We want a robot that takes room-service orders, toothbrushes and takeaway bags from the front desk to the guest's door, so the night clerk can stay at the desk. Staff load it and type a room number. It calls the lift, drives there, opens its one locked compartment for the guest and goes home to charge. We expect to build 2,000 a year and need the build cost around €3,000.

It shares corridors and lifts with guests, so keep it under 550 mm across and 1.1 m tall, and it must turn on the spot. I want 1 m/s, seven hours between charges, 1:12 ramps and square sills of 13 mm, on carpet and polished stone. Payload is 10 kg, and a 220 mm cube must fit. Nobody should have to stoop, so put the compartment floor at 550 mm or higher. Half a litre of spilt drink must not reach the electronics. Keep it under 50 kg so two people can lift it.

It has to stop if it touches someone, stay off open stairs, and have a proper stop button. A hand in the compartment door must stop it with less than 50 N, and the door must not swing into the corridor. If the robot dies on the fourth floor, staff must be able to push it away and get the order out. No screw heads on the front or sides, please; it stands in the lobby. Our existing dock has two level contact bars, 118 and 146 mm above the floor, and charges 24 V packs at 4 A.

---

The width limit and the turn on the spot settle the plan first. A square body at the full 550 mm sweeps its 778 mm diagonal. A round one with its axle 150 mm off centre sweeps a radius of 425 mm. A round body with both driven wheels on its centre line sweeps only itself, so I take that, 490 mm across at the widest ring. The robot steers by the difference in wheel speeds, and four castors hold it level, two ahead and two astern.

**Getting over the sill**

With castors 144 mm ahead and astern of the axle, rigid wheels fail at once. When the front castors stand on a 13 mm sill, the middle of the chassis rises about 7 mm and the driven wheels hang in the air. They must be sprung. I give them 14.5 mm of droop and 20 mm of rise; the foot of a 1:12 ramp asks for about 6 mm.

The laden robot weighs 55 kg, or 540 N. Each wheel presses on the floor with 123 N: 84 N from its spring and the rest from the weight of motor and arm. That is 246 N for the two, and leaves 294 N on the castors. These trail by 20 mm, so the front pair touches the floor 124 mm ahead of the axle and the rear pair 164 mm astern. With the weight centred over the axle, the front pair carries 294 × 164/288 = 167 N. A 65 mm castor at a 13 mm edge needs a push of √(32.5² − 19.5²)/19.5 = 1.33 times its load, or 223 N. At a friction of 0.5 the tyres hold only 123 N, so a plain vertical slide would spin its wheels.

A trailing arm cures this. Its pivot lies 100 mm above the floor and 135 mm ahead of the axle, so 100/135 = 0.74 of the driving force is added to the wheels' load and taken off the castors. The push then balances at about 143 N, with a friction of 143/(246 + 106) = 0.41.

The wheels are bought 24 V hub motors with 170 mm tyres, rated at 5 N m and 12 N m at peak. The sill takes 143 × 0.085/2 = 6.1 N m each, for a moment. The ramp takes 540 × sin 4.8° = 45 N, or 1.9 N m a wheel, and the built-in brakes hold 4 N m. The motors' 133 rpm gives 1.19 m/s.

Each arm is sawn from 40 × 30 mm aluminium bar, with the pivot's bore and the axle's seat reamed in one set-up, since these two set the wheel's direction. Both arms turn on the journals of one 20 mm square steel beam, so no pair of plates has to be lined up. The wheel's middle stands 41.5 mm outside its arm's. At full rise the spring, at 5.25 N/mm, adds 105 N; 228 N × 41.5 mm, shared by bushes 20 mm apart, then puts about 470 N on each, or 2.8 MPa on the polymer.

**A door that stays out of the corridor**

A hinged leaf for a 267 mm wide bay would swing about 200 mm past the body's front into the corridor. A panel that drops needs its own height again below the sill, where the camera looks out. I use a piece of a drum: a black polycarbonate skin of 196 mm radius that covers 102° and turns 100° about the robot's upright axis, between bay and shell. The price is a bay narrower than the body.

A worm gearmotor under the door's deck drives the hub through a 4:1 toothed belt. The door turns at 40° a second and opens in 2.5 s. It weighs an estimated 1.4 kg, so even on a ramp it asks for a fraction of the 3 N m rating. A worm can't be driven backward, so a slip clutch sits in the motor's pulley. It is set for the door's top, which rolls in to 118 mm from the axis under the brow: 1.25 N m × 4 / 0.118 m = 42 N there, and 26 N at the upright edge. The current limit of 4.5 N m stops the motor at 38 N and 23 N. A sprung bolt behind a steel pin keeps the shut door locked with or without power, and a cable behind the service panel draws it.

The bay's floor is 620 mm up, above the battery, the circuit boards and the navigation computer. A lift-out tray about 0.07 m² in area and 20 mm deep holds roughly 1.3 litre, and a 10 mm mat of open-celled foam lies in it.

**Touch, stairs and stopping**

The skirt, the soft edge that hangs from it and the lit ring above are the bumper. They float on eight rubber mounts, about 6 mm clear of the base plate, and press four switches. Each switch slides on a slotted plate and is set against the fitted skirt, which takes up the scatter of mouldings and rubber. The laser scanner looks out through a 13 mm slit above the ring. Two infrared sensors look down through the camera's window at the floor 0.7 m ahead of the castors; braking from 1.19 m/s at 1.5 m/s² takes 0.47 m plus reaction time.

The stop button has two contacts, each with its own timer and relay. Either one alone cuts the motors and applies the brakes.

**Frame, skin and the €3,000**

The cost aim keeps the frame free of press tools and welding fixtures. An 8 mm steel base plate, tapped for most of what it carries, also puts weight low. Above it stand laser-cut decks on turned pillars and sawn slotted posts. Brackets are laser-cut and bent.

Moulds go where 2,000 a year and the look justify them: fourteen tools, eight of them for ABS pieces. The shells part on a level seam at the sill, so the frame is built and wired in the open and the covers come down over it. Black strips on pegs hide the shells' screws and cross the seam.

The 25 Ah pack holds 600 Wh; seven hours at 70 W use 490 Wh. Its leads, the motors' and the signals climb through slots at the back of the decks. The head's looms rise in the rear sector that the door never enters, and part at plugs behind the service panel.

Assembly runs upward: arms and wheels on the base plate, battery and driver, skirt and bumper, scanner deck, body frame, door drive and bay, then covers. Wheels, battery and skirt come off from below.

**What holds and what doesn't**

Five changes aren't in the model yet, and they hold up its release: the reserve battery, the rigid feet, touch sensing above the ring, a deeper drip tray and a sealed bay floor.

- Width and height: met, 490 and 978 mm.
- Turning on the spot: met.
- Mass: not shown. The budget is 45 kg, though adding up the pieces comes nearer 47, without reserve battery and feet. To be weighed; above 50, the steel decks must get lighter.
- Running time: not shown. Of the assumed 70 W, the rails' listed currents take 52 before any driving. The draw on carpet has to be measured; above 600/7 = 86 W the pack must grow.
- Speed and climbing the ramp: met by calculation, at 1.19 m/s and 1.9 of 5 N m. Stopping on the way down is to be tested: braking takes load off the driven wheels, so 1.5 m/s² would need a friction of 127/152 = 0.84. So down ramps it keeps to 0.6 m/s and brakes at 0.6 m/s², also when the stop button is pressed: 78/188 = 0.41, and 0.3 m to stop.
- Sills of 13 mm: to be tested. The castors get up, but a driven tyre on the square edge needs a friction of at least 45/72 = 0.63, so on polished stone it needs a run-up. From a standstill against the edge it stalls there, and so backs off and comes again: at 0.5 m/s the laden robot carries 6.9 J, and lifting both tyres against their springs takes 2 × (123 + 5.25 × 13/2) N × 0.013 m = 4.1 J.
- Payload: designed for 10 kg; the loaded bay is to be tested.
- 220 mm cube: met, with about 234 mm of height over the mat at the back.
- Bay floor: met, 620 mm.
- Spill: met on a level floor for what lands in the tray, about 1.3 litre. What runs down the bay's walls can pass behind the tray to five holes in the liner's floor, which must be sealed, and is to be tested. To be tested on a 1:12 ramp, where a tray 14 mm deep would run out after 168 mm and hold 0.3 litre at most. At 20 mm it is ½ × 20 × 240 × 257 mm = 0.62 litre, less 0.1 at the round front. That barely holds half a litre at rest, and braking at 0.6 m/s² tilts the drink to 1:7 and leaves room for about 0.3. The rest is left to the mat, whose rear half can soak up 0.028 m² × 10 mm × 0.85 = 0.24 litre. Together that is barely half a litre, and an order that stands on the mat squeezes some of it out and takes up room in the tray, so the ramp test needs a loaded bay, and the tray a depth of 26 mm: ½ × 26 × 182 × 257 mm = 0.61 litre, less 0.1, at 1:7. The safety edge on the bay's wall must then start 6 mm higher, so that the tray still lifts out.
- Door: met, 42 N under the brow and 26 N on the upright edge at the clutch's setting, which each robot's test must confirm. Set by the upright edge alone, to 2 N m, the clutch would let 68 N through under the brow. The door stays inside the outline.
- Stopping on touch: to be tested, and only for contact with bottom edge, skirt and ring, 21 to 240 mm high. Above that the robot relies on its scanner and camera. The motor driver is also to stop the wheels when, off the known sills and ramps, their current jumps; this is to be tested, and a light touch up there may still go unnoticed, so the shells need touch sensors too. After a touch at full speed it still runs 0.47 m, so the speed allowed near people has to be worked out. The bottom edge has an inner radius of 225 mm, so that pressed in by 6 mm it still clears the castors, which sweep 215 mm; at 218 mm it would hit them.
- Stairs and stop button: to be tested.
- Dead robot: the order should come out without power, by four screws, the cable and a push of about 26 N that slips the door's clutch. The door has no handle, so this is to be tested, and if palms slip it needs a finger grip. Pushing it away is missed if the pack is flat, because the brakes need power to release; they resist with 2 × 4/0.085 = 94 N. A small reserve battery must feed the release button; its circuit, and how it stays charged, have to be worked out.
- No screws on front or sides: met. The service panel's show at the back.
- Dock: the contacts match its bars in height. They lie 7 to 9 mm inside the skirt, behind openings 72 mm wide, so whether the bars reach them is to be tested. The buyer must be asked for the bars' width and reach, which decide whether the contacts move outward. At 4 A a full charge takes over six hours.
- Calling the lift: not shown. A radio gateway is aboard, but its link to the hotel's lift has to be worked out with the lift's maker.
- Cost: not costed, so the €3,000 isn't shown; the parts must be priced before release. Bought hub motors, untooled sheet and moulded covers serve it.

One danger remains. The sprung wheels take load off the castors, so a push of about 29 N at the stop button (195 N × 124/846) lifts the rear pair and rocks the empty robot, and less than 65 N (441 × 124/846) can topple it, as it already leans 14.5/124, or 6.7°, when the driven wheels lift. Sideways, 195 × 74/846 = 17 N rocks it, and feet for that have to be worked out too. Rigid feet must go under the base plate's rim, between the sweeps of each pair of castors and over 13 mm off the floor. About 205 mm from the axle, they touch only after a lean of 14/(205 − 124), or 10°; the push they withstand has to be worked out and tested, and they cost clearance on ramps.

design.py (build123d, millimetres) builds the pieces and their assembly, and ends with product, the parts list, where each made piece names the folder of its shop programs. Its other words: bodies: what moves as one, the first standing still; joins: how the copies of a body hold; joints: a tree, each at 0 in the pose drawn; stops: copies that meet at the end of a range; couples: gears, screws, belts and cables; rolls: how it runs on the floor; springs: their two ends; cables: drawn only; order: each copy with the way it comes from, and how far; show: about six seconds of the product at work; along: threaded on before the wire is fixed; carries: the load of its use; yearly: how many are made in a year; spec: the ratings, loads, sizes and flows of such a product; drives: what moves each axis; tools: tool points with their payload; harnesses: wires and cables with their ends, holds and runs, cut to length; tolerances: datums, sizes and fits that matter, by piece. Part 1 of 4:

FILE: design.py
"""Hotel delivery robot: two sprung hub motors, four castors, and a drum door that turns about the upright axis."""
import math
from collections import namedtuple
from functools import cache

from build123d import *


# ---- Skin. Rows are (radius, height); an azimuth runs from the front (-y) toward +x.
WALL, LOWER_WALL, DRAFT, SEAM = 3, 3.4, 0.6, 0.4
EDGE_R, EDGE_Z, EDGE_WALL = 227.5, 21, 2.5
SKIRT_ROWS = [(228, 54), (234, 77), (239, 112), (243, 165), (245, 226)]
SONAR_Z, SONAR_HOLE = (94, 177), 10
RANGER_Z, RANGER_SLOT = (119, 145), (34, 9)
(HEM_R, HEM_Z), (RING_R, RING_Z) = SKIRT_ROWS[0], SKIRT_ROWS[-1]
RING_TOP_R, RING_TOP, RING_WALL = 239, 240, 2.5
RING_IN_R, RING_SPIGOT = 208, 8
BODY_ROWS = [(238, 253), (228, 303), (220, 355), (212, 445)]  # the scanner's slit lies between the ring and the first row
BODY_R, WAIST_Z, SILL_Z = 208, 555, 620
BELLY_DEPTH, BELLY_LAP = 5.5, 10
BEVEL_OUT = [(148, 650), (135, 527), (112, 447), (82, 395), (45, 365), (0, 355)]  # (x, z) on the body
BEVEL_IN = [(139, 650), (117, 535), (94, 478), (71, 446), (42, 421), (0, 409)]  # (x, z) on the belly panel
SMILE_LOW, SMILE_TOP = [(72, 451), (42, 423), (0, 411)], (52, 470)
JAMB_Y, COLLAR_CORNER, COLLAR_RISE, COLLAR_FILLET = -148, (-137, 843), 15.5, 35
LEDGE_W, CAP_STEP, RIM_FILLET, BROW_FILLET = 7, 4, 5, 7
DOME_R, DOME_Y, DOME_Z = 850, 200, 971
BROW = [(0, -133), (35, -130), (65, -118), (90, -104), (114, -111), (150, -135), (190, -166)]  # (x, y) at BROW_Z
BROW_Z, BROW_LEAN, CAP_FOOT, DOOR_GAP = 895, 4, 833, 4
EAR_AT, EAR_R, EAR_H = (93, -110), 70, 3
SCREEN_Y, SCREEN_Z, SCREEN_TILT, SCREEN_WINDOW = 62, 963, 10, (162, 106)
SCREEN_LIT = (156, 100)  # the gasket shows as a black border round it
SURROUND, SURROUND_R, SURROUND_BLEND = (212, 148), 14, 8
SURROUND_ROWS = [(-0.2, -0.5), (1, 2.5), (4, 5), (8, 8), (13, 14), (19, 24)]  # (drop, spread)
SHOULDER_ROWS = {  # drop: the wall behind each speaker, as (x, y) in the screen's plane
    -1: [(88, 14), (101, 46), (126, 58), (166, 58), (225, 35), (290, 0)],
    28: [(106, -6), (117, 21), (128, 29), (141, 24), (160, 2), (205, -44)],
}
CROWN_RISE, CROWN_EDGE_R, CROWN_BLEND = 51, 187, 60  # behind the speakers the surround flows out to the rim
SCOOP_AT, SCOOP_TURN, SCOOP_R, SCOOP_DEPTH = (138, 38), 14, 220, 3
GRILLE = [(118, 90), (138, 84), (160, 36), (166, -14), (126, -10), (117, 40)]
GRILLE_PITCH, GRILLE_HOLE = 6, 2.2
MIC_Y, MIC_R, MIC_HOLE, RESET_AT = -77, 36, 2, (99, -51)
DOOR_R, DOOR_ROLL_Z, DOOR_ROLL, DOOR_TOP_R, DOOR_HALF, DOOR_OPEN = 196, 823, 72, 118, 51, 100
STRIP_W, STRIP_Z, STRIP_T, STRIP_EDGE = 35, (420, 778), 2.5, 1
STRIP_PEG, STRIP_PEG_Z, PEG_SOCKET = (3, 6), (450, 535, 720, 760), 7  # the strips pull off: pegs in rubber grommets
STAY_PAD, SHELL_SCREW_Z = 0.8, (583, 606, 640, 690)  # flats inside the shells, and the screws under the strips
CAP_BOSS_R, CAP_BOSS_AZIMUTHS, CAP_BOSS_RISE = 187, (100, -100, 150, -150), 22
PANEL_Z, PANEL_FLANGE, PANEL_CUP, PANEL_FLOOR = 835, (150, 92), (114, 72), 194  # service panel at the back
BUTTONS = {"Stop button": (0, 11, 22), "Power button": (39, -14, 16), "Release button": (-39, -14, 16), "Service port": (0, -21, 16)}  # x, z and hole on the panel
MUSHROOM_D, MUSHROOM_Z = 40, (20, 32)  # the stop button's head stays clear of the panel's rim over its whole stroke
GUIDE, GUIDE_R, GUIDE_LUGS = (6, 2.8, 6), 203.4, (56, -56, 138, -138)
# Skirt, bottom edge and light ring are the bumper: they float on eight rubber mounts, and 1.5 to 2.5 of travel in any direction opens a switch
BOBBIN, BOBBIN_STUD, FLOAT = (15, 25), 5, 6
SKIRT_LUGS, SKIRT_LUG_R, SKIRT_LUG_W, SENSOR_LUG = (40, -40, 140, -140), 211, 20, (58, -196)
EDGE_LUGS, EDGE_LUG_R = (12, -12, 48, -48, 90, -90, 132, -132, 168, -168), 218  # out of the floor sensors' sight
RING_LUGS, RING_LUG_R = (70, -70, 160, -160), 197

# ---- Chassis
THIN, SHEET, THICK, PLATE_T, FLANGE_T = 2, 3, 4, 8, 2.5
CLINCH = {4: (5.4, 7.9, 2)}  # self-clinching nuts by thread: hole, body, height
CORE, TAP_RUN_OUT = {5: 4.2, 6: 5}, 3
PLATE_R, PLATE_Z = 226, HEM_Z + WALL + BOBBIN[1]
PLATE_TOP = PLATE_Z + PLATE_T
WHEEL_D, WHEEL_W, TRACK, RIM_D = 170, 44, 355, 130
AXLE_Z, AXLE_D, AXLE_PLAY, AXLE_FLAT, AXLE_END = WHEEL_D / 2, 16, 0.04, 7, 119
# Each wheel trails on an arm whose pivot lies above the axle: driving presses the wheel down, and braking hands load to the castors
PIVOT_Y, BEAM, BEAM_HOLES, SWING = -135, 20, (76, 108), (-6.2, 8.6)  # the wheel rises 20 and droops 14.5, and so keeps the floor with the front castors on a 20 step
PIVOT_Z = PLATE_TOP + BEAM / 2
ARM_X, ARM, ARM_Y, ARM_Z = 136, (30, 40), (PIVOT_Y - 13, 64), 73  # its middle, its section, its two ends and its underside
BUSH, BUSH_FLANGE, BUSH_GRIP, JOURNAL_PLAY, END_PLAY = (14, 16, 12), (22, 1), 0.04, 0.05, 0.5  # bore, seat and length; the end play takes the arm's width as extruded
SHOULDER_X, JOURNAL_X = (ARM_X + side * (ARM[0] / 2 + BUSH_FLANGE[1] + END_PLAY / 2) for side in (-1, 1))
CLAMP, CLAMP_HOLES, CLAMP_GAP, CLAMP_ROOM, SEAT_MOUTH = (ARM[0], 45, 15), (16, 30), 0.5, 47, (18, 1)  # the seat's mouth: its width, and its reach past the axle's middle
ROD_Y, ROD_D, ROD_L, ROD_HOLE, ROD_HOLE_Y = 42, 12, 150, 22, 43
BUFFER, BUMP_BUFFER_L, WIDE_WASHER = (28, 6), 54, (22, 6.6, 2)
SPRING_D, SPRING_WIRE, SPRING_COILS, SPRING_L, SPRING_FREE = 30, 3, 8, 77, 93  # still presses at full droop, and leaves half of the empty robot on its castors
SEAT_Z, SEAT_D, SEAT_T, SEAT_SPIGOT, SEAT_PIN, RUBBER_GRIP = ARM_Z + ARM[1], 33, 3, 8, (8, 5), 0.35
SPRING_Z = SEAT_Z + SEAT_T
CASTOR_AT = [(74, -144), (74, 144)]  # as far fore and aft as their sweep allows, inside the bottom edge and clear of each other
CASTOR_D, CASTOR_W, CASTOR_TRAIL, CASTOR_PLATE, CASTOR_PITCH = 65, 22, 20, 58, 45
BATTERY, BATTERY_Y, BATTERY_Z, BATTERY_PLAY, PLUG_ROOM = (100, 156, 146), -14, 38, 0.5, 35  # the pack comes out downward
CRIB_L, CRIB_PITCH, STRAP_Y, STRAP_W, STRAP_PITCH, STRAP_PLAY = 124, (128, 104), -36, 26, 136, 1.5  # the crib is the tray under it
PAD, PAD_T, FOAM_SQUEEZE = (80, 24, 2), 6, 0.3
DRIVER, DRIVER_Y, DRIVER_PITCH = (150, 97, 31), 150, (143, 50)
SENSOR_Y, CONTACT_Y, CONTACT_Z, CONTACT, CONTACT_PITCH, BLOCK = -219.5, 221, (118, 146), (60, 14, 8), 36, (92, 56, 4)
REAR_Z, REAR_RANGER_X, BREAKER_X, BREAKER, BREAKER_HOLE = 178, 20, -26, (29, 15, 40), 24  # range sensor and main switch, over the contacts
BLOCK_Z, BLOCK_PITCH, FOOT_HOLE, RANGER_PITCH = sum(CONTACT_Z) / 2, 76, (22, 14), 37
SLEEVE, SLEEVE_BORE, SLEEVE_FLANGE = (8, BLOCK[2] + 0.1), 4.3, (11, 1.5)  # longer than the block is thick, so that the screws clamp metal to metal
SLEEVE_L = SLEEVE[1] + SLEEVE_FLANGE[1]
SONAR_THREAD, SONAR_OUT, WASHER_T = 24, (6, 12.5), 0.5  # two nuts set each sensor's face flush with the skirt
FLOOR_R, FLOOR_SENSORS = 209, (22, -22, 57, -57, 123, -123, 152, -152)  # one ahead and one astern of each wheel's track: they guard turning, backing and the slow moves
BUMPER_R, BUMPERS, BUMPER_HOLES, BUMPER_LEVER = 216, (33, -33, 137, -137), [(11, 5), (-11, -5)], 18
SETTING_PLATE, SETTING_T, SETTING_HOLE, SETTING_TRAVEL = (35, 35), 5, (10, 16), 5  # each switch slides out until it clicks on a 1.5 gauge against the fitted skirt
HAND_NOTCH_Y, WHEEL_PLUG = -150, (96, 70, 97)  # the skirt's plug and the wheels' plugs are reached from below

# ---- Frame
SCAN_DECK_R, SCAN_DECK_Z, BODY_DECK_R, BODY_DECK_Z, DOOR_DECK_R, DOOR_DECK_Z = 212, 196, 228.5, 275, 192, 560
SCAN_TOP, BODY_TOP, DOOR_TOP = SCAN_DECK_Z + SHEET, BODY_DECK_Z + SHEET, DOOR_DECK_Z + SHEET
PILLAR_D, BASE_PILLARS, SLIT_PILLARS = 16, [(102, -108), (144, 108)], [(100, -88), (120, 100)]
POST, POSTS, POST_CORE = 20, [(75, -149), (100, 145)], 4.2
POST_SLOT = [(3.1, 0), (3.1, 1.8), (5.5, 1.8), (5.5, 3.4), (2.8, 6.1)]  # half width, depth
CABLE_SLOT, CABLE_SLOT_Y, TRUNK_Y = (130, 30), 116, 158
SCANNER_Y, SCANNER_PITCH = -165, 40
CAMERA, CAMERA_Z, CAMERA_PITCH = (90, 25, 25), 448, 45
STAIR_TILT, STAIR_SPLAY, VISOR, VISOR_AT = 40, 30, (50, 18), (26, 28)  # the stair sensors' beams cross in the camera's window, and meet the floor 0.7 m ahead of the castors, outside each wheel's track
CAMERA_Y, TRAY_Y = POSTS[0][1] - POST / 2, POSTS[1][1] - POST / 2
TRAY_Z, TRAY_H, TRAY_PITCH, TONGUE_W, TONGUE_Z = 455, 170, 150, 124, 294
COMPUTER, COMPUTER_PITCH, RADIO, RADIO_DROP, RADIO_PITCH = (140, 110, 45), (156, 90), (96, 60, 24), 62, 110
FAN_AT, FAN, FAN_PITCH = (-140, 0), (60, 15), 50
BOARD_T, BOARD_LIFT, BASE_LIFT, BOARD_STUD, BOARD_INSET, BOARD_CORNER = 1.6, 10, 25, 6, 5, 3  # the base board bridges the pivot beam
BOARDS = {"Power board": (160, 100), "Base board": (130, 66), "Door board": (116, 56)}
BOARD_AT = {"Power board": (0, 0), "Base board": (0, -137), "Door board": (-50, -40)}
BASE_BUS = ["STRIP", "GND", "+5V", "GND", "CANH", "CANL", "DRIVE_EN", "STOP_A_SENSE", "STOP_B_SENSE", "RELAY_SENSE", "RELEASE", "BATTERY_SENSE", "CHARGE_SENSE"]
DOOR_BUS = ["+24V_DOOR", "GND", "CANH", "CANL", "+12V"]
PLUGS = {  # family, x, y and turn on the board, nets from pin 1 on
    "Power board": {
        "J1": ("XT60-M", -30, 41, 0, ["GND", "VBAT"]), "J2": ("XT60-F", 22, 41, 180, ["GND", "+24V_DRIVE"]), "J3": ("VH", -58, 41, 0, ["CHARGE", "GND"]),
        "J4": ("XH", 50, 40, 0, BASE_BUS), "J5": ("XH", 73, 28, 90, ["CANH", "CANL", "+12V", "GND", "STOP_A"]), "J6": ("XH", -12, 42, 0, ["+12V", "GND"]),
        "J7": ("Micro-Fit", -73, 10, 90, ["+12V_PC", "GND", "CANH", "CANL"]), "J8": ("XH", -73, -28.75, 90, DOOR_BUS), "J9": ("XH", -73, 28, 90, ["+12V_HEAD", "GND"]),
        "J10": ("XH", 73, -7, 90, ["POWER_OFF", "GND", "BRAKE_OFF", "GND"]), "J11": ("PH", -73, -10, 90, ["+12V", "GND"]),
        "J12": ("PH", 73, -21, 90, ["+12V_STOP", "GND", "STOP_A", "STOP_B"]),  # a short between any two neighbours stops the robot
        "J13": ("VH", 72, 10, 90, ["+24V_BRAKE", "+24V_BRAKE", "BRAKE", "BRAKE"]), "J14": ("XH", 73, -34, 90, ["+12V", "GND", "STRIP"]),
    },
    "Base board": {
        "J1": ("XH", 33, 26, 180, BASE_BUS),
        "J2": ("PHD below", 0, -24, 0, ["+5V", "GND", "ECHO1", "TRIGGER1", "+5V", "GND", "RANGE1", "+5V", "GND", "RANGE2", "+5V", "GND", "ECHO2", "TRIGGER2"]),
        "J3": ("XH", 38, -26, 0, ["+5V", "GND", "FLOOR1", "+5V", "GND", "FLOOR3", "BUMPER_FRONT", "FRONT_LINK"]),
        "J4": ("XH", -38, -26, 0, ["+5V", "GND", "FLOOR2", "+5V", "GND", "FLOOR4", "FRONT_LINK", "GND"]),
        "J5": ("XH", 59, 0, 90, ["+5V", "GND", "FLOOR7", "+5V", "GND", "FLOOR5", "BUMPER_REAR", "REAR_LINK"]),
        "J6": ("XH", -59, 0, 90, ["+5V", "GND", "FLOOR8", "+5V", "GND", "FLOOR6", "REAR_LINK", "GND", "+5V", "GND", "RANGE3"]),
    },
    "Door board": {
        "J1": ("XH", -20, 21, 0, DOOR_BUS), "J2": ("PH", 14, 22, 0, ["MOTOR_B", "MOTOR_A", "+3V3", "GND", "ENCODER_A", "ENCODER_B"]),
        "J3": ("XH", 34, 2, 90, ["+12V", "GND", "SHUT"]), "J4": ("XH", -19, -22, 0, ["+12V", "GND", "OPEN"]), "J5": ("XH", 20, -22, 0, ["+24V_DOOR", "LAMP"]),
        "J6": ("PH", 51, 2, 90, ["EDGE", "GND"]), "J7": ("XH", -52, 0, 90, ["+3V3", "GND", "STAIR1", "+3V3", "GND", "STAIR2"]), "J8": ("XH", 34, 21, 0, ["+12V", "LOCK", "LOCKED", "GND"]),
    },
}

# ---- Door drive and bay; heights of the drive count from the door deck's top
SPINDLE_D, SPINDLE_COLLAR, BEARING, BEARING_Z = 14, 20, (15, 32, 9), (4, 27)  # bearings 6002
BEARING_SEAT, BEARING_JOURNAL = BEARING[1] - 0.02, BEARING[0] - 0.012  # the middles of N7 and g6: the hub lifts off for a new belt
SPACER_D, SPACER_BORE = 20, 15.5
CLIP_D, CLIP_T, CLIP_Z = 12, 1.3, 36.2  # DIN 6799
HUB_D, HUB_BORE, HUB_FLANGE, HUB_FLANGE_Z, HUB_BOLTS = 44, 28, 70, (19, 26), 57
BELT_PITCH, BELT_W, BELT_Z, BELT_BACK, TEETH, PINION_X = 5, 9, 12, 1.6, (60, 15), 99.8  # HTD 400-5M
MOTOR_HOLES, CLUTCH_HUB = [(14, 14), (-14, 14), (14, -26), (-14, -26)], 13  # the clutch slips at 26 N on the door's upright edge and 42 N under the brow, so that a hand stops it; the lock keeps it shut
STRIKER_R, STRIKER, STRIKER_THREAD, STRIKER_PLAY = 127, (10, 20), 5, 1.5  # a pin under the door's carrier
LOCK, LOCK_PITCH, BOLT, BOLT_Z, BOLT_THROW = (26, 54, 22), (34, 30), 10, 14, 10
LOCK_R, LOCK_AZIMUTH = STRIKER_R - STRIKER_PLAY - (STRIKER[0] + LOCK[1]) / 2, -math.degrees(math.asin(((STRIKER[0] + BOLT) / 2 + STRIKER_PLAY) / STRIKER_R))
PULL_X, PULL_Z, PULL, SHEATH_D, SHEATH_Z = -95, 790, (16, 30, 12), 3, 7  # staff draw the bolt by a cable from behind the service panel
DECK_CLIPS, LINER_CLIP_Z = [(-86, -25, 28), (-104, 72, 0)], 680  # x, y and turn
CARRIER_Z, SPOKE_W, DOOR_TABS, DOOR_SCREW_Z = DOOR_TOP + HUB_FLANGE_Z[1], 60, (39, 13, -13, -39), 603
PROP_R, STOP_D, STOP_H = 100, 26, 34
STOP_AZIMUTH = math.degrees(math.asin((SPOKE_W + STOP_D) / 2 / PROP_R))
PROPS = (STOP_AZIMUTH, -DOOR_OPEN - STOP_AZIMUTH, 130)
SWITCH_R, SWITCH_AZIMUTHS, SWITCH_L, SWITCH_GAP = 80, (19, -DOOR_OPEN - 19), 42, 1.5
SHELF_Z, SHELF_T = 610, 5
BAY_W, BAY_BACK, BAY_TOP, BAY_CORNER, BAY_WALL, BAY_DRAFT = 272, 115, 880, 24, 2.5, 1
BAY_Z, BAY_SCREWS, LAMP_Y, LAMP_HOLE, DRIVER_HOLE = SHELF_Z + SHELF_T, [(95, -110), (95, 78)], 40, 22, 10
DRIP_H, DRIP_WALL, DRIP_PLAY, DRIP_R, SPRUE_HOLE = 22, 2, 0.6, 187, 8  # the tray holds 1.3 litre; its sprue's mark lies in a hole of the liner
MAT, MAT_BACK, MAT_NOTCH = (210, 300, 10), 88, 12  # lies on the flat of the tray's floor, clear of its four domes
SAFETY_EDGE, SAFETY_EDGE_AT, EDGE_LEAD = (10, 180, 7), (-128, 735), -80  # on the wall that the door closes toward: size, y and z, and its lead
LEAD_HOLE, LOCK_LEAD_HOLE, LEAD_HOLE_D = (152, -70), (-56, -92), 14

# ---- Head
SCREEN, SCREEN_PITCH, GASKET_T = (174, 120, 12), (120, 40), 3
SCREEN_BACK = WALL + GASKET_T * (1 - FOAM_SQUEEZE) + SCREEN[2]
CRADLE_X, CRADLE_Y, CRADLE_REACH = 94, 32, 18
SPEAKER, SPEAKER_AT, SPEAKER_PITCH = (30, 68, 16), (140, 38, 921), 80
MIC_D, MIC_SEAT, MIC_PORT, MIC_GASKET_T = 84, 4.4, 5, 2
RESET_SEAT, RESET_SWITCH = 4.4, (12, 5)
AERIAL_X, AERIAL_Z = (-70, 0, 70), 775
BUTTON_DEPTH, MOTOR_TAIL, SET_SCREW_Z, LED_Z, TIE_H = 24, 106, 22.5, 226, 4


# ---- Helpers
def tan(angle):
    return math.tan(math.radians(angle))


def polar(r, azimuth):
    return r * math.sin(math.radians(azimuth)), -r * math.cos(math.radians(azimuth))


def both(points):
    """Points and their twins on the other side of x = 0."""
    return [(s * x, *rest) for x, *rest in points for s in (1, -1)]


def grid(w, h, x=0, y=0):
    return [(x + i * w / 2, y + j * h / 2) for j in (-1, 1) for i in (1, -1)]


def facing(point, way):
    """A place whose z axis points along way."""
    return Plane(origin=point, z_dir=way).location


def front_plane(y):
    """A sketch plane with x and z as its axes, which faces the front."""
    return Plane.XZ.offset(-y)


def body_r(z):
    return BODY_R - (z - SILL_Z) * tan(DRAFT)


def on_body(azimuth, z, inset=0):
    """A place on the upper body's skin, facing out."""
    return facing((*polar(body_r(z) - inset, azimuth), z), (*polar(1, azimuth), tan(DRAFT)))


def on_dome(x, y, inset=0):
    """The plane that touches the cap's dome above x, y."""
    up = Vector(x, y - DOME_Y, math.sqrt(DOME_R**2 - x * x - (y - DOME_Y) ** 2)) / DOME_R
    return Plane(Vector(0, DOME_Y, DOME_Z - DOME_R) + up * (DOME_R - inset), Vector(0, 1, 0).cross(up), up)


SCREEN_PLANE = Plane(Location((0, SCREEN_Y, SCREEN_Z), (SCREEN_TILT, 0, 0)))


def turned(*outline):
    """A solid of revolution about z through (radius, height) corners."""
    with BuildPart() as p:
        with BuildSketch(Plane.XZ):
            with BuildLine():
                Polyline(*outline, close=True)
            make_face()
        revolve()
    return p.part


def peg(d, z0, z1, draft=1):
    """A round boss or core pin, d across at z0, that narrows toward z1."""
    return turned((0, z0), (d / 2, z0), (d / 2 - abs(z1 - z0) * tan(draft), z1), (0, z1))


# ---- Bodies that the covers are cut from; inset moves the skin inward
def drum(inset, z0, z1):
    return turned((0, z0), (body_r(z0) - inset, z0), (body_r(z1) - inset, z1), (0, z1))


def spun(rows, inset):
    rows = [(r - inset, z) for r, z in rows]
    with BuildPart() as p:
        with BuildSketch(Plane.XZ):
            with BuildLine():
                Spline(*rows)
                Polyline(rows[-1], (0, rows[-1][1]), (0, rows[0][1]), rows[0])
            make_face()
        revolve()
    return p.part


@cache
def skirt_body(inset=0):
    return spun(SKIRT_ROWS, inset)


@cache
def waist_body(inset=0, top=SILL_Z):
    rows = [(r - inset, z) for r, z in [*BODY_ROWS, (body_r(WAIST_Z), WAIST_Z)]]
    with BuildPart() as p:
        with BuildSketch(Plane.XZ):
            with BuildLine():
                Spline(*rows, tangents=[(-tan(12), 1), (-tan(DRAFT), 1)])
                Polyline(rows[-1], (body_r(top) - inset, top), (0, top), (0, rows[0][1]), rows[0])
            make_face()
        revolve()
    return p.part


def whole(half):
    """An outline that ends on x = 0, with its mirror image."""
    return [*half, *[(-x, v) for x, v in half[-2::-1]]]


@cache
def bevel_body(grow=0):
    """The U-shaped scoop in the front of the lower shell; its bevel runs from the body's skin in to the belly panel."""
    skin = waist_body(0, 700)
    outer = [skin.find_intersection_points(Axis((x, -300, z), (0, 1, 0)))[0][0] for x, z in whole(BEVEL_OUT)]
    inner = [Vector(x, -math.sqrt((body_r(z) - BELLY_DEPTH) ** 2 - x * x), z) for x, z in whole(BEVEL_IN)]
    near, far = [], []
    for k, (a, b) in enumerate(zip(outer, inner)):
        across = (a - b).normalized()
        normal = (outer[min(k + 1, len(outer) - 1)] - outer[max(k - 1, 0)]).cross(across).normalized()
        shift = normal * math.copysign(grow, normal.Y)
        near.append(a + across * 12 + shift)
        far.append(b - across * 16 + shift)
    rings = [[Vector(v.X, -300, v.Z) for v in near], near, far, [Vector(v.X, -100, v.Z) for v in far]]
    return Solid.make_loft([Wire([Edge.make_spline(r, parameters=[0, 4, 6.5, 8.3, 9.8, 11.3, 12.8, 14.3, 16.1, 18.6, 22.6]), Edge.make_line(r[-1], r[0])]) for r in rings], ruled=True)


@cache
def collar_body(inset=0):
    """All that lies behind the door's jambs and under the collar, where the upper shell meets the cap."""
    y, z = COLLAR_CORNER
    lean = (y - JAMB_Y) / (z - SILL_Z)
    with BuildPart() as p:
        with BuildSketch(Plane.YZ) as side:
            Polygon((JAMB_Y - 100 * lean, SILL_Z - 100), (300, SILL_Z - 100), (300, collar_z(300)), (y, z), align=None)
            fillet(side.vertices().sort_by_distance((y, z, 0))[0], COLLAR_FILLET)
            if inset:
                offset(amount=-inset, kind=Kind.INTERSECTION)
        extrude(amount=300, both=True)
    return p.part


def collar_z(y):
    return COLLAR_CORNER[1] + (y - COLLAR_CORNER[0]) * tan(COLLAR_RISE)


@cache
def door_body(grow=0):
    """The drum that the door's outer face sweeps."""
    with BuildPart() as p:
        with BuildSketch(Plane.XZ) as half:
            Polygon((0, 500), (DOOR_R + grow, 500), (DOOR_R + grow, DOOR_ROLL_Z + DOOR_ROLL + grow), (0, DOOR_ROLL_Z + DOOR_ROLL + grow), align=None)
            fillet(half.vertices().group_by(Axis.Y)[-1].sort_by(Axis.X)[-1], DOOR_ROLL + grow)
        revolve(axis=Axis.Z)
    return p.part


@cache
def brow_body(back=0):
    """The door's opening in the cap, with its brow and two ears."""
    outline = [(x, y + back - 140 * tan(BROW_LEAN)) for x, y in whole(BROW[::-1])]
    with BuildPart() as p:
        with BuildSketch(Plane.XY.offset(BROW_Z - 140)):
            with BuildLine():
                Spline(*outline)
                Polyline(outline[-1], (outline[-1][0], -320), (outline[0][0], -320), outline[0])
            make_face()
        extrude(amount=200, dir=(0, tan(BROW_LEAN), 1))
    return p.part


def crown_body(inset):
    """A fuller dome, which meets the cap's just inside the rim."""
    front, rear = (on_dome(0, side * CROWN_EDGE_R).origin for side in (-1, 1))
    up = Vector(1, 0, 0).cross(rear - front).normalized()
    r = ((rear - front).length ** 2 / 4 + CROWN_RISE**2) / (2 * CROWN_RISE)
    with BuildPart() as p:
        with Locations(Location((front + rear) / 2 + up * (CROWN_RISE - r), (0, 90, 0))):
            Sphere(r - inset)
        split(bisect_by=SCREEN_PLANE.offset(-inset), keep=Keep.BOTTOM)
        fillet(p.faces().filter_by(GeomType.PLANE).edges(), CROWN_BLEND - inset)
    return p.part


@cache
def surround_body(inset):
    """The raised frame round the screen, and the shoulder behind it."""
    with BuildPart() as p:
        for drop, spread in SURROUND_ROWS:
            with BuildSketch(SCREEN_PLANE.offset(-drop - inset)):
                RectangleRounded(*(size + 2 * spread - inset for size in SURROUND), SURROUND_R + spread)
        loft()
        for drop, wall in SHOULDER_ROWS.items():
            with BuildSketch(SCREEN_PLANE.offset(-drop - inset)):
                with BuildLine():
                    left, right = [Spline(*[(side * x, y + inset / 2) for x, y in wall]) for side in (1, -1)]
                    Line(left @ 0, right @ 0)
                    Polyline(left @ 1, *both([(2 * BODY_R, BODY_R)]), right @ 1)
                make_face()
        loft(ruled=True)
        add(crown_body(inset), mode=Mode.INTERSECT)
        add(drum(CAP_STEP + RIM_FILLET, CAP_FOOT, 1000), rotation=(0, 0, -90), mode=Mode.INTERSECT)
        if not inset:  # the shoulder rolls over into the wall behind each speaker
            crests = [SCREEN_PLANE.from_local_coords(at) for at in both([SHOULDER_ROWS[-1][2]])]
            fillet([min(p.edges(), key=lambda e: e.distance_to(at)) for at in crests], SURROUND_BLEND)
    return p.part


@cache
def cap_body(inset=0):
    with BuildPart() as dome:
        add(drum(CAP_STEP + inset, CAP_FOOT - inset, 1000), rotation=(0, 0, -90))
        with Locations(Location((0, DOME_Y, DOME_Z - DOME_R), (0, 90, 0))):
            Sphere(DOME_R - inset, mode=Mode.INTERSECT)
        for s in (1, -1):
            with Locations(on_dome(s * EAR_AT[0], EAR_AT[1], EAR_R - EAR_H).location * Rot(0, 90, 0)):
                with BuildPart(mode=Mode.PRIVATE) as ear:
                    Sphere(EAR_R - inset)
                    split(bisect_by=Plane.YZ.offset(8 + inset - EAR_R), keep=Keep.BOTTOM)
                add(ear.part)
        if not inset:  # the skin rolls over into the door's opening
            add(brow_body(), mode=Mode.SUBTRACT)
            fillet([e for e in dome.faces().filter_by(GeomType.EXTRUSION).edges() if e.bounding_box().min.Z > CAP_FOOT + 1], BROW_FILLET)
        fillet([e for e in dome.faces().filter_by(GeomType.CONE).edges() if e.center().Z > CAP_FOOT + 1], RIM_FILLET - inset)
        if not inset:  # the surround's foot blends into the dome
            add(surround_body(inset))
            fillet(dome.edges(Select.NEW), SURROUND_BLEND)
        for s in (1, -1):
            scoop = on_dome(s * SCOOP_AT[0], SCOOP_AT[1], SCOOP_DEPTH - SCOOP_R).location
            with Locations(scoop * Rot(0, 0, s * SCOOP_TURN) * Rot(90, 0, 0)):
                Cylinder(SCOOP_R + inset, 200, mode=Mode.SUBTRACT)
        add(surround_body(inset))
    return dome.part


def stay_plane(side):
    """The flat inside the shells on which a side stay bears, facing out."""
    return Plane(on_body(90 * side, SILL_Z, WALL + STAY_PAD))


@cache
def lower_room(inset):
    with BuildPart() as bevel:
        add(bevel_body(inset))
        add(drum(BELLY_DEPTH, 300, 700), mode=Mode.SUBTRACT)
    with BuildPart() as p:
        add(waist_body(inset, SILL_Z + 10))
        add(bevel.part, mode=Mode.SUBTRACT)
    return p.part


@cache
def upper_room(inset):
    """The hollow of the upper shell: under its ledge, through the ledge's opening, and up into the four screw towers."""
    with BuildPart() as opening:
        add(drum(LEDGE_W, SILL_Z, 960))
        with BuildSketch(Plane.XY.offset(SILL_Z)):
            for azimuth in CAP_BOSS_AZIMUTHS:
                with Locations(polar(CAP_BOSS_R + 10, azimuth)):
                    SlotCenterToCenter(20, 18, rotation=azimuth + 90)
        extrude(amount=400, mode=Mode.SUBTRACT)
        add(collar_body(), mode=Mode.INTERSECT)
    with BuildPart() as p:
        add(drum(inset, SILL_Z, 960))
        add(collar_body(inset), mode=Mode.INTERSECT)
        add(opening.part)
        for x, y, z in CAP_BOSSES:
            with Locations((x, y)):
                add(peg(9.5, z - CAP_BOSS_RISE - 8, z - WALL))
    return p.part


def window(plane, outline, depth, taper=2):
    """An opening that widens from plane outward, as a slide of the mould forms it."""
    with BuildPart() as p:
        with BuildSketch(plane):
            add(outline)
        extrude(amount=depth, taper=-taper)
    return p.part


def rear_plane(y, z):
    return Plane((0, y, z), (-1, 0, 0), (0, 1, 0))


@cache
def skirt_windows():
    """The four sensor openings in front; behind, those for the dock's bars, a range sensor and the main switch, with room to float"""
    with BuildSketch() as front:
        with Locations(*[(0, z) for z in SONAR_Z]):
            Circle(SONAR_HOLE / 2)
        with Locations(*[(0, z) for z in RANGER_Z]):
            SlotOverall(RANGER_SLOT[0] - 1, RANGER_SLOT[1] - 1)
    with BuildSketch() as rear:
        with Locations(*[(0, z) for z in CONTACT_Z]):
            RectangleRounded(CONTACT[0] + 2 * FLOAT, CONTACT[1] + 4, 5)
        with Locations((-REAR_RANGER_X, REAR_Z)):
            RectangleRounded(RANGER_SLOT[0] + FLOAT, RANGER_SLOT[1] + 7, 4)
        with Locations((-BREAKER_X, REAR_Z)):
            Circle(BREAKER_HOLE / 2)
    return window(front_plane(-225), front.sketch, 30), window(rear_plane(225, 0), rear.sketch, 30)


def panel_cup(grow, y):
    with BuildSketch() as s:
        RectangleRounded(PANEL_CUP[0] + 2 * grow, PANEL_CUP[1] + 2 * grow, 10 + grow)
    return window(rear_plane(y, PANEL_Z), s.sketch, 70)


def drafted(outline, z, y0=-120, y1=-215, spread=1.04):
    """An outline in x and z pushed through the front, growing about its middle height z for draft."""
    with BuildPart() as p:
        for y, size in ((y0, 1), (y1, spread)):
            with BuildSketch(front_plane(y)):
                add(outline.faces()[0].scale(size, about=(0, z, 0)))
        loft(ruled=True)
    return p.part


def smile(grow=0):
    (x, z), (x_mid, z_mid), (_, z_low) = SMILE_LOW
    with BuildSketch() as s:
        with BuildLine():
            Spline(*whole([(x + 1.5 * grow, z), (x_mid + 0.5 * grow, z_mid - grow), (0, z_low - grow)]))
            FilletPolyline((-x - 1.5 * grow, z), *both([(SMILE_TOP[0] + 0.5 * grow, SMILE_TOP[1] + grow)])[::-1], (x + 1.5 * grow, z), radius=20)
        make_face()
    return s.sketch


def smile_opening(grow=0):
    return drafted(smile(grow), SMILE_LOW[0][1] - 10, -175)


def grille_holes():
    """Staggered holes that fill the grille's outline."""
    sides = list(zip(GRILLE, GRILLE[1:] + GRILLE[:1]))
    spots = [(GRILLE[0][0] + i * GRILLE_PITCH * math.sqrt(3) / 2, (j + i % 2 / 2) * GRILLE_PITCH) for i in range(11) for j in range(-3, 16)]
    return [(x, y) for x, y in spots if all((bx - ax) * (y - ay) < (by - ay) * (x - ax) for (ax, ay), (bx, by) in sides)]


MIC_SPOTS = [(0, 0), *[polar(MIC_R, 60 * k) for k in range(6)]]
CAP_BOSSES = [(x, y, round(collar_z(y)) + CAP_BOSS_RISE) for x, y in (polar(CAP_BOSS_R, a) for a in CAP_BOSS_AZIMUTHS)]
SPEAKER_BOSSES = both([(SPEAKER_AT[0], SPEAKER_AT[1] + s * SPEAKER_PITCH / 2, SPEAKER_AT[2]) for s in (-1, 1)])

# ---- Sheet metal: a blank, its folds, and the holes that are drilled after bending
Fold = namedtuple("Fold", "at toward angle width then radius", defaults=[(), 1])  # starts at a point of the flat, runs toward an angle from +x; then: folds in its flange; radius: inside, in thicknesses
Blank = namedtuple("Blank", "outline t folds", defaults=[()])
Drilled = namedtuple("Drilled", "at along d depth kind sink", defaults=["clear", 0])  # kind: clear, blind, tap, fine tap, blind tap or ream


def k_factor(fold):
    return 0.43 if fold.radius > 1 else 0.38


def allowance(fold, t):
    return math.radians(abs(fold.angle)) * t * (fold.radius + k_factor(fold))


def hinge_z(fold, t):
    return t * (1 + fold.radius if fold.angle > 0 else -fold.radius)


def flange_place(fold, t):
    """Where the underside of a flange begins once it is folded; x runs on along the flange."""
    hinge = hinge_z(fold, t)
    return Pos(*fold.at) * Rot(0, 0, fold.toward) * Pos(0, 0, hinge) * Rot(0, -fold.angle, 0) * Pos(0, 0, -hinge)


def folded(blank, holes=()):
    outline, t, folds = blank
    starts = [Pos(*f.at) * Rot(0, 0, f.toward) for f in folds]
    with BuildPart() as p:
        with BuildSketch():
            add(outline)
            for f, start in zip(folds, starts):
                with Locations(start):
                    Rectangle(400, f.width, align=(Align.MIN, Align.CENTER), mode=Mode.SUBTRACT)
        extrude(amount=t)
        for f, start in zip(folds, starts):
            hinge = Axis((0, 0, hinge_z(f, t)), (0, -math.copysign(1, f.angle), 0)).located(start)
            with BuildSketch(Plane(start * Plane.YZ.location)):
                Rectangle(f.width, t, align=(Align.CENTER, Align.MIN))
            revolve(axis=hinge, revolution_arc=abs(f.angle))
            beyond = start * Pos(allowance(f, t), 0)
            with BuildSketch(mode=Mode.PRIVATE) as flange:
                add(outline)
                with Locations(beyond):
                    Rectangle(400, f.width + 1, align=(Align.MIN, Align.CENTER), mode=Mode.INTERSECT)
            add(flange_place(f, t) * beyond.inverse() * folded(Blank(flange.sketch, t, f.then)))
        if holes:
            add(cutters(holes), mode=Mode.SUBTRACT)
    return p.part


def cutters(holes):
    def one(h):
        mouth = [(h.sink / 2 + 0.5, -0.5), (h.d / 2, (h.sink - h.d) / 2)] if h.sink else [(h.d / 2, -0.5)]
        r, depth = (CORE[h.d] / 2, h.depth + TAP_RUN_OUT) if h.kind == "blind tap" else (h.d / 2, h.depth)
        floor = [(r, h.depth), (r, depth)] * (h.kind == "blind tap") + [(0, depth + r * tan(31) * h.kind.startswith("blind"))]
        return facing(h.at, h.along) * turned((0, -0.5), *mouth, (h.d / 2, h.depth), *floor)

    return [one(h) for h in holes]


def tapped(spots, d, t, kind="tap"):
    return [Drilled((x, y, t), (0, 0, -1), d, t + 0.5, kind) for x, y in spots]


def clinch_holes(spots, thread, t):
    return [Drilled((x, y, t), (0, 0, -1), CLINCH[thread][0], t + 0.5) for x, y in spots]


def drilled_at(place, d, depth, kind="clear", sink=0):
    """A hole under a screw that stands at place."""
    return Drilled(tuple(place.position), tuple(-Plane(place).z_dir), d, depth, kind, sink)


def spots(places):
    return [(at.position.X, at.position.Y) for at in places]


def board_holes(name):
    return grid(*(size - 2 * BOARD_INSET for size in BOARDS[name]))


# ---- Where each copy stands
FLIP, TURN = Rot(0, 180, 0), Rot(0, 0, 180)
SIDES = (1, -1)  # the robot's left, then its right
WHEELS = [(1, 1, "left"), (2, -1, "right")]


def around(r, azimuth, z):
    """A place at that radius and azimuth, with its -y pointing outward."""
    return Rot(0, 0, azimuth) * Pos(0, -r, z)


def level(points, z, down=False):
    return [Pos(x, y, z) * (FLIP if down else Location()) for x, y in points]


def on(name, points, z=0, down=False):
    """Places on each copy of a piece, in that piece's coordinates."""
    return [host * at for host in PLACES[name] for at in level(points, z, down)]


def across(x, y, z, side):
    """A place whose z points to that side of the robot."""
    return Pos(x, y, z) * Rot(0, 90 * side, 0)


TAB_W, TAB_SAG = 14, 0.12  # a flat tab bears on a round wall with its edges
SHELL_SCREWS = [on_body(90 * s, z) for z in SHELL_SCREW_Z for s in SIDES]
PANEL_SCREWS = [on_body(180 + a, z) for a, z in grid(38, 60, 0, PANEL_Z)]
DOOR_SCREWS = [around(DOOR_R, a, DOOR_SCREW_Z) * Rot(90, 0, 0) for a in DOOR_TABS]
STAY_X = body_r(DOOR_TOP + 2 * THICK) - WALL - STAY_PAD - 2 * THICK
STAY_HOLES = [(-13, 0), (-26, 0)]
CRADLE_PLACE = SCREEN_PLANE.offset(-SCREEN_BACK - THIN).location
CRADLE_FOLDS = [Fold((x, y), math.copysign(90, y), -math.copysign(SCREEN_TILT, y), 12) for x, y in grid(2 * CRADLE_X, 2 * CRADLE_Y)]
CRADLE_SEATS = [CRADLE_PLACE * flange_place(f, THIN) * Pos(CRADLE_REACH, 0, THIN) for f in CRADLE_FOLDS]
PROP_SPOTS = [polar(PROP_R, a) for a in PROPS]
SWITCH_SPOTS = [polar(SWITCH_R, a) for a in SWITCH_AZIMUTHS]
HUB_SPOTS = [polar(HUB_BOLTS / 2, 45 + 90 * k) for k in range(4)]
TRAY_SPOTS, CAMERA_SPOTS = grid(2 * POSTS[1][0], TRAY_PITCH), grid(2 * POSTS[0][0], 24)
FOOT_SPOTS, ROD_SPOTS, SPRING_SPOTS = both([FOOT_HOLE]), both([(ARM_X, ROD_Y)]), both([(ARM_X, 0)])
ROD_FOOT = SCAN_DECK_Z - ROD_L
PEG_SEATS = [waist_body(0, 800).find_intersection_points(Axis((0, -300, z), (0, 1, 0)))[0][0] for z in STRIP_PEG_Z]
VISOR_FOLDS = [Fold(at, 90 - s * STAIR_SPLAY, STAIR_TILT, VISOR[0]) for at, s in zip(both([VISOR_AT]), SIDES)]
STAIR_SEATS = [flange_place(f, SHEET) * Pos(VISOR[1] / 2, 0, SHEET) * Rot(0, 0, -90) for f in VISOR_FOLDS]
RING_FOOT = SCAN_TOP + BOBBIN[1]
BAY_CEILING = Pos(0, LAMP_Y, BAY_TOP - (LAMP_Y + DOOR_R) * tan(2 * BAY_DRAFT)) * Rot(-2 * BAY_DRAFT, 0, 0)
BAY_REAR = rear_plane(BAY_BACK, BAY_Z).location * Rot(BAY_DRAFT, 0, 0)
BAY_SIDE = Pos(BAY_W / 2 - BAY_WALL, -DOOR_R) * Rot(0, 0, BAY_DRAFT) * Plane((0, DOOR_R + SAFETY_EDGE_AT[0], SAFETY_EDGE_AT[1]), (0, -1, 0), (-1, 0, 0)).location
PANEL_PLACE = rear_plane(PANEL_FLOOR, PANEL_Z).location
MIC_PLACE = on_dome(0, MIC_Y, MIC_SEAT).location
DRIVE = Pos(0, 0, DOOR_TOP)

PLACES = {
    "Base plate": [Pos(0, 0, PLATE_Z)],
    "Castor": level(both(CASTOR_AT), 0),
    "Pivot beam": [across(0, PIVOT_Y, PIVOT_Z, 1)],
    "Beam screw": level(both([(x, PIVOT_Y) for x in BEAM_HOLES]), PLATE_TOP + BEAM),
    "Wheel carrier": level(SPRING_SPOTS, AXLE_Z),
    "Pivot bush": [across(s * ARM_X + side * ARM[0] / 2, PIVOT_Y, PIVOT_Z, side) for s in SIDES for side in SIDES],
    "Hub motor": [Pos(s * TRACK / 2, 0, AXLE_Z) * Rot(0, 0, 90 - 90 * s) for s in SIDES],
    "Axle clamp": level(SPRING_SPOTS, AXLE_Z - AXLE_FLAT - CLAMP[2] / 2),
    "Stop rod": level(ROD_SPOTS, ROD_FOOT),
    "Wide washer": [across(s * JOURNAL_X, PIVOT_Y, PIVOT_Z, s) for s in SIDES] + level(ROD_SPOTS, ROD_FOOT, True),
    "Buffer": level(ROD_SPOTS, ROD_FOOT),
    "Bump buffer": level(ROD_SPOTS, SCAN_DECK_Z - BUMP_BUFFER_L),
    "Suspension spring": level(SPRING_SPOTS, SPRING_Z),
    "Spring cap": level(SPRING_SPOTS, SPRING_Z, True) + level(SPRING_SPOTS, SPRING_Z + SPRING_L),
    "Battery": [Pos(0, BATTERY_Y, BATTERY_Z)],
    "Tray screw": level(grid(*CRIB_PITCH, 0, BATTERY_Y), PLATE_Z - THIN, True),
    "Strap screw": level(both([(STRAP_PITCH / 2, STRAP_Y)]), PLATE_TOP + SHEET),
    "Motor driver": [Pos(0, DRIVER_Y, PLATE_TOP)],
    "Sensor bracket": [Pos(0, SENSOR_Y, HEM_Z + WALL)],
    "Ultrasonic sensor": [front_plane(SENSOR_Y).location * Pos(0, z, out) for z, out in zip(SONAR_Z, SONAR_OUT)],
    "Range sensor": [front_plane(SENSOR_Y).location * Pos(0, z) for z in RANGER_Z] + [Pos(REAR_RANGER_X, 0) * rear_plane(CONTACT_Y, REAR_Z).location],
    "Main switch": [Pos(BREAKER_X, 0) * rear_plane(CONTACT_Y - SHEET, REAR_Z).location],
    "Floor sensor": [around(FLOOR_R, azimuth, PLATE_Z) * FLIP for azimuth in FLOOR_SENSORS],
    "Switch plate": [around(BUMPER_R, azimuth, PLATE_TOP) for azimuth in BUMPERS],
    "Bumper switch": [around(BUMPER_R, azimuth, PLATE_TOP + SETTING_T) for azimuth in BUMPERS],
    "Bumper mount": level([polar(SKIRT_LUG_R, a) for a in SKIRT_LUGS], PLATE_Z, True) + level([polar(RING_LUG_R, a) for a in RING_LUGS], SCAN_TOP),
    "Skirt screw": level([polar(SKIRT_LUG_R, a) for a in SKIRT_LUGS], HEM_Z, True),
    "Contact bracket": [Pos(0, CONTACT_Y, PLATE_TOP) * TURN],
    "Contact block": [rear_plane(CONTACT_Y, BLOCK_Z).location],
    "Charging contact": [rear_plane(CONTACT_Y + BLOCK[2], z).location for z in CONTACT_Z],
    "Edge screw": level([polar(EDGE_LUG_R, a) for a in EDGE_LUGS], HEM_Z - EDGE_WALL, True),
    "Edge insert": level([polar(EDGE_LUG_R, a) for a in EDGE_LUGS], HEM_Z, True),
    "Base pillar": level(both(BASE_PILLARS), PLATE_TOP),
    "Slit pillar": level(both(SLIT_PILLARS), SCAN_TOP),
    "Base screw": level(both(BASE_PILLARS), PLATE_Z, True),
    "Pillar screw": level(both(BASE_PILLARS), SCAN_TOP) + level(both(SLIT_PILLARS), SCAN_DECK_Z, True) + level(both(SLIT_PILLARS), BODY_TOP),
    "Laser scanner": [Pos(0, SCANNER_Y, SCAN_TOP)],
    "Ring screw": level([polar(RING_LUG_R, a) for a in RING_LUGS], RING_FOOT + RING_WALL),
    "Slot grommet": [Pos(0, CABLE_SLOT_Y, SCAN_DECK_Z), Pos(0, CABLE_SLOT_Y, BODY_DECK_Z), Pos(0, TRUNK_Y, DOOR_DECK_Z)],
    "Post": level(both(POSTS), BODY_TOP),
    "Post screw": level(both(POSTS), BODY_DECK_Z, True) + level(both(POSTS), DOOR_TOP),
    "Camera bracket": [front_plane(CAMERA_Y).location * Pos(0, CAMERA_Z)],
    "Electronics tray": [front_plane(TRAY_Y).location * Pos(0, TRAY_Z)],
    "Lift radio": [rear_plane(TRAY_Y, TRAY_Z - RADIO_DROP).location],
    "Fan": [Pos(*FAN_AT, BODY_TOP)],
    "Base board": [Pos(*BOARD_AT["Base board"], PLATE_TOP + BASE_LIFT)],
    "Power board": [Pos(*BOARD_AT["Power board"], BODY_TOP + BOARD_LIFT)],
    "Door board": [Pos(*BOARD_AT["Door board"], DOOR_DECK_Z - BOARD_LIFT) * Rot(180, 0, 0)],
    "Door bearing": [DRIVE * Pos(0, 0, z) for z in BEARING_Z],
    "Door motor": [DRIVE * Pos(PINION_X, 0)],
    "Door lock": [around(LOCK_R, LOCK_AZIMUTH, DOOR_TOP)],
    "Striker": [Pos(0, -STRIKER_R, CARRIER_Z - STRIKER[1])],
    "Release pull": [BAY_REAR * Pos(-PULL_X, PULL_Z - BAY_Z)],
    "Cable clip": [Pos(x, y, DOOR_TOP) * Rot(0, 0, turn) for x, y, turn in DECK_CLIPS] + [BAY_REAR * Pos(-PULL_X, LINER_CLIP_Z - BAY_Z)],
    "Shelf prop": level(PROP_SPOTS, DOOR_TOP),
    "End switch": level(SWITCH_SPOTS, CARRIER_Z - SWITCH_GAP),
    "Side stay": [Rot(0, 0, 90 - 90 * s) * Pos(STAY_X, 0, DOOR_TOP) for s in SIDES],
    "Aerial": [BAY_REAR * Pos(x, AERIAL_Z - BAY_Z) for x in AERIAL_X],
    "Touchscreen": [SCREEN_PLANE.offset(-SCREEN_BACK).location],
    "Microphone array": [MIC_PLACE * Pos(0, 0, -MIC_GASKET_T)],
    "Speaker": [Pos(*at) for at in both([SPEAKER_AT])],
    "Reset switch": [Pos(on_dome(*RESET_AT).origin - Vector(0, 0, RESET_SEAT)) * Location((0, 0, 0), on_dome(*RESET_AT).location.orientation)],
    "Safety edge": [BAY_SIDE],
    "Lead grommet": level([LEAD_HOLE, LOCK_LEAD_HOLE], DOOR_DECK_Z),
    "Liner plug": [BAY_CEILING * Pos(x, (y - LAMP_Y) / math.cos(math.radians(2 * BAY_DRAFT))) for x, y in both(BAY_SCREWS)],
    "Strip grommet": [Rot(0, 0, 90 * s) * facing(at, (0, -1, 0)) for at in PEG_SEATS for s in SIDES],
    **{name: [PANEL_PLACE * Pos(x, z)] for name, (x, z, _) in BUTTONS.items()},
}

PLACES |= {
    "Castor screw": on("Castor", grid(CASTOR_PITCH, CASTOR_PITCH), PLATE_Z - FLANGE_T, True),
    "Clamp screw": on("Axle clamp", grid(*CLAMP_HOLES), -CLAMP[2] / 2, True),  # from below, so that a wheel is changed from there
    "Pivot screw": on("Wide washer", [(0, 0)], WIDE_WASHER[2])[:2],
    "Rod screw": level(ROD_SPOTS, SCAN_TOP) + on("Wide washer", [(0, 0)], WIDE_WASHER[2])[2:],
    "Driver screw": on("Motor driver", grid(*DRIVER_PITCH), FLANGE_T),
    "Foot screw": on("Sensor bracket", FOOT_SPOTS, -WALL, True) + on("Contact bracket", FOOT_SPOTS, SHEET),
    "Sensor nut": [front_plane(SENSOR_Y).location * Pos(0, z) * side for side in (Pos(0, 0, -SHEET) * FLIP, Location()) for z in SONAR_Z] + on("Main switch", [(0, 0)], SHEET),
    "Stair sensor": [PLACES["Camera bracket"][0] * at for at in STAIR_SEATS],
    "Bumper screw": on("Bumper switch", BUMPER_HOLES, 10),
    "Setting screw": on("Switch plate", both([SETTING_HOLE]), SETTING_T),
    "Contact sleeve": on("Charging contact", both([(CONTACT_PITCH / 2, 0)]), 0, True) + on("Contact block", both([(BLOCK_PITCH / 2, 0)])),
    "Block screw": on("Contact block", both([(BLOCK_PITCH / 2, 0)]), SLEEVE_L),
    "Contact washer": on("Charging contact", both([(CONTACT_PITCH / 2, 0)]), -SLEEVE_L, True),
    "Contact screw": on("Charging contact", both([(CONTACT_PITCH / 2, 0)]), -SLEEVE_L - WASHER_T, True),
    "Scanner screw": on("Laser scanner", grid(SCANNER_PITCH, SCANNER_PITCH), -SHEET, True),
    "Tall standoff": on("Base board", board_holes("Base board"), -BASE_LIFT),
    "Board standoff": [at for name in ("Power board", "Door board") for at in on(name, board_holes(name), -BOARD_LIFT)],
    "Board screw": [at for name in ("Base board", "Power board", "Door board") for at in on(name, board_holes(name), BOARD_T)],
    "Slot nut": on("Camera bracket", CAMERA_SPOTS) + on("Electronics tray", TRAY_SPOTS),
    "Slot screw": on("Camera bracket", CAMERA_SPOTS, SHEET) + on("Electronics tray", TRAY_SPOTS, SHEET),
    "Depth camera": on("Camera bracket", [(0, 0)], SHEET),
    "Camera screw": on("Camera bracket", both([(CAMERA_PITCH / 2, 0)]), 0, True),
    "Computer": on("Electronics tray", [(0, 0)], SHEET),
    "Unit screw": on("Electronics tray", grid(*COMPUTER_PITCH), SHEET + THIN) + on("Lift radio", both([(RADIO_PITCH / 2, 0)]), THIN),
    "Fan screw": on("Fan", grid(FAN_PITCH, FAN_PITCH), FAN[1]),
    "Motor screw": on("Door motor", MOTOR_HOLES),
    "Lock screw": on("Door lock", grid(*LOCK_PITCH), THIN),
    "Striker screw": on("Striker", [(0, 0)], STRIKER[1] + THICK),
    "Stay screw": on("Side stay", STAY_HOLES, THICK),
    "Screen screw": on("Touchscreen", grid(*SCREEN_PITCH), -THIN, True),
    "Head screw": [at * Pos(0, 0, -THIN) * FLIP for at in CRADLE_SEATS + [Pos(*at) for at in SPEAKER_BOSSES]],
}
PLACES["Sensor screw"] = [at for name in ("Range sensor", "Floor sensor", "Stair sensor") for at in on(name, both([(RANGER_PITCH / 2, 0)]), THIN)]
FLOOR_SCREWS = slice(2 * len(PLACES["Range sensor"]), -2 * len(STAIR_SEATS))
CLINCHED = [  # (place, the sheet that it is pressed into): a nut lies under its screw by the thickness that the screw clamps
    (at * Pos(0, 0, -grip - SHEET) * FLIP, f"{sheet}-1")
    for sheet, name, grip in (("Contact bracket", "Block screw", SLEEVE_L), ("Scanner deck", "Ring screw", RING_WALL + BOBBIN[1]), ("Electronics tray", "Unit screw", THIN), ("Body deck", "Fan screw", FAN[1]), ("Door deck", "Stay screw", THICK))
    for at in PLACES[name]
]

# ---- Sockets of the bought units: plug, middle of the mouth, way out and way along the pins, in each unit's coordinates
ABOVE, BELOW, AHEAD, BEHIND, LEFT, RIGHT = (0, 0, 1), (0, 0, -1), (0, -1, 0), (0, 1, 0), (1, 0, 0), (-1, 0, 0)
SOCKET_SIZE = {  # clear width, height and depth
    "RJ45": (11.9, 6, 13), "USB-A": (13.2, 5.8, 12), "USB-C": (9, 3.2, 6.5), "SMA": (6.4, 6.4, 4), "XT60": (16, 8.6, 8), "MR30": (12, 5.9, 6), "pluggable 3.81 4": (15.6, 5.6, 6),
    "JST XH 2": (7.6, 6, 5), "JST XH 5": (15.1, 6, 5), "JST PH 2": (6.1, 4.8, 4.5), "JST PH 3": (8.1, 4.8, 4.5), "JST PH 7": (16.1, 4.8, 4.5), "JST GH 4": (6.8, 3.6, 4),
}
HUMP, HUMP_Y = (140, 22, 6), 45  # on the touchscreen's back
SOCKETS = {
    "Battery": {"supply": ("XT60", (-30, BATTERY[1] / 2, 112), BEHIND, LEFT)},
    "Motor driver": {
        "supply": ("XT60", (22, -32, DRIVER[2]), ABOVE, RIGHT), "control": ("JST XH 5", (50, -27, DRIVER[2]), ABOVE, LEFT),
        **{f"{key} {k}": (plug, (s * (DRIVER[0] / 2 - 9), y, 19), (s, 0, 0), BEHIND) for k, s in enumerate(SIDES, 1) for key, plug, y in (("phases", "MR30", 14), ("sensors", "JST PH 7", -12))},
    },
    "Computer": {
        "scanner": ("RJ45", (-5, -COMPUTER[1] / 2, 19), AHEAD, LEFT), "supply": ("pluggable 3.81 4", (-58, -COMPUTER[1] / 2, 25), AHEAD, LEFT),
        "camera": ("USB-A", (COMPUTER[0] / 2, 0, 19), LEFT, BELOW), "radio": ("USB-A", (COMPUTER[0] / 2, -35, 19), LEFT, BELOW), "screen": ("RJ45", (-COMPUTER[0] / 2, -25, 19), RIGHT, BELOW),
    },
    "Lift radio": {"usb": ("USB-C", (-25, -RADIO[1] / 2, RADIO[2] / 2), AHEAD, RIGHT), **{k: ("SMA", (21 * (k - 2), RADIO[1] / 2, RADIO[2] / 2), BEHIND, RIGHT) for k in (1, 2, 3)}},
    "Touchscreen": {
        **{key: (plug, (x, HUMP_Y, -HUMP[2]), BELOW, RIGHT) for key, plug, x in (("supply", "JST XH 2", -58), ("data", "RJ45", -36), ("service", "USB-C", 58))},
        **{key: (plug, (x, -HUMP_Y, 0), BELOW, RIGHT) for key, plug, x in ((1, "JST PH 2", 68), (2, "JST PH 2", -68), ("array", "JST GH 4", 0), ("reset", "JST PH 2", 40))},
    },
    "Depth camera": {"usb": ("USB-C", (0, 0, 0), BELOW, RIGHT)},
    "Service port": {"usb": ("USB-C", (0, 0, -16), BELOW, RIGHT), "outside": ("USB-C", (0, 0, 2.5), ABOVE, RIGHT)},
    "Microphone array": {"usb": ("JST GH 4", (0, MIC_D / 2 - 10, -BOARD_T - 2.5), BEHIND, LEFT)},
    "Ultrasonic sensor": {"lead": ("JST GH 4", (0, 0, -SONAR_THREAD), BELOW, RIGHT)},
    **{name: {"lead": ("JST PH 3", (0, 0, -6), BELOW, RIGHT)} for name in ("Range sensor", "Floor sensor", "Stair sensor")},
    **{name: {"lead": ("JST XH 2", (0, 0, -BUTTON_DEPTH), BELOW, RIGHT)} for name in ("Power button", "Release button")},
}

# ---- Holes that are drilled, tapped or reamed in a jig, in each piece's coordinates
SINK_M4, SINK_M5, SINK_UNDER = 9.4, 11.2, 0.22  # ISO 10642; the M4 heads lie a little under the skin
HOLES = {
    "Base plate": tapped(spots(PLACES["Beam screw"]), 6, PLATE_T) + tapped(spots(PLACES["Castor screw"]), 5, PLATE_T)
    + tapped(spots(PLACES["Tray screw"] + PLACES["Strap screw"] + PLACES["Driver screw"] + PLACES["Foot screw"][2:] + PLACES["Skirt screw"] + PLACES["Setting screw"]), 4, PLATE_T)
    + tapped(spots(PLACES["Sensor screw"][FLOOR_SCREWS] + PLACES["Tall standoff"]), 3, PLATE_T),
    "Pivot beam": [drilled_at(PLACES["Pivot beam"][0].inverse() * at, 6.6, BEAM + 1) for at in PLACES["Beam screw"]],
    "Wheel carrier": [Drilled((x, y, CLAMP_GAP - AXLE_FLAT), ABOVE, 6, 17, "blind tap") for x, y in grid(*CLAMP_HOLES)],
    "Axle clamp": [Drilled((x, y, CLAMP[2] / 2), BELOW, 6.6, CLAMP[2] + 1) for x, y in grid(*CLAMP_HOLES)],
    "Switch plate": tapped(BUMPER_HOLES, 3, SETTING_T),
    "Sensor bracket": [drilled_at(PLACES["Sensor bracket"][0].inverse() * at * Pos(0, 0, -THIN), 3, SHEET + 1, "tap") for at in PLACES["Sensor screw"][:4]] + tapped(FOOT_SPOTS, 4, SHEET),
    "Camera bracket": [drilled_at(at * Pos(s * RANGER_PITCH / 2, 0), 3, SHEET + 1, "tap") for at in STAIR_SEATS for s in SIDES],
    "Contact bracket": [Drilled((x, 0, BLOCK_Z - PLATE_TOP), (0, 1, 0), CLINCH[4][0], SHEET + 1) for x in (BLOCK_PITCH / 2, -BLOCK_PITCH / 2)]
    + [drilled_at(PLACES["Contact bracket"][0].inverse() * at * Pos(0, 0, -THIN), 3, SHEET + 1, "tap") for at in PLACES["Sensor screw"][4:6]],
    "Charging contact": tapped(both([(CONTACT_PITCH / 2, 0)]), 4, CONTACT[2]),
    "Scanner deck": clinch_holes(spots(PLACES["Ring screw"]), 4, SHEET),
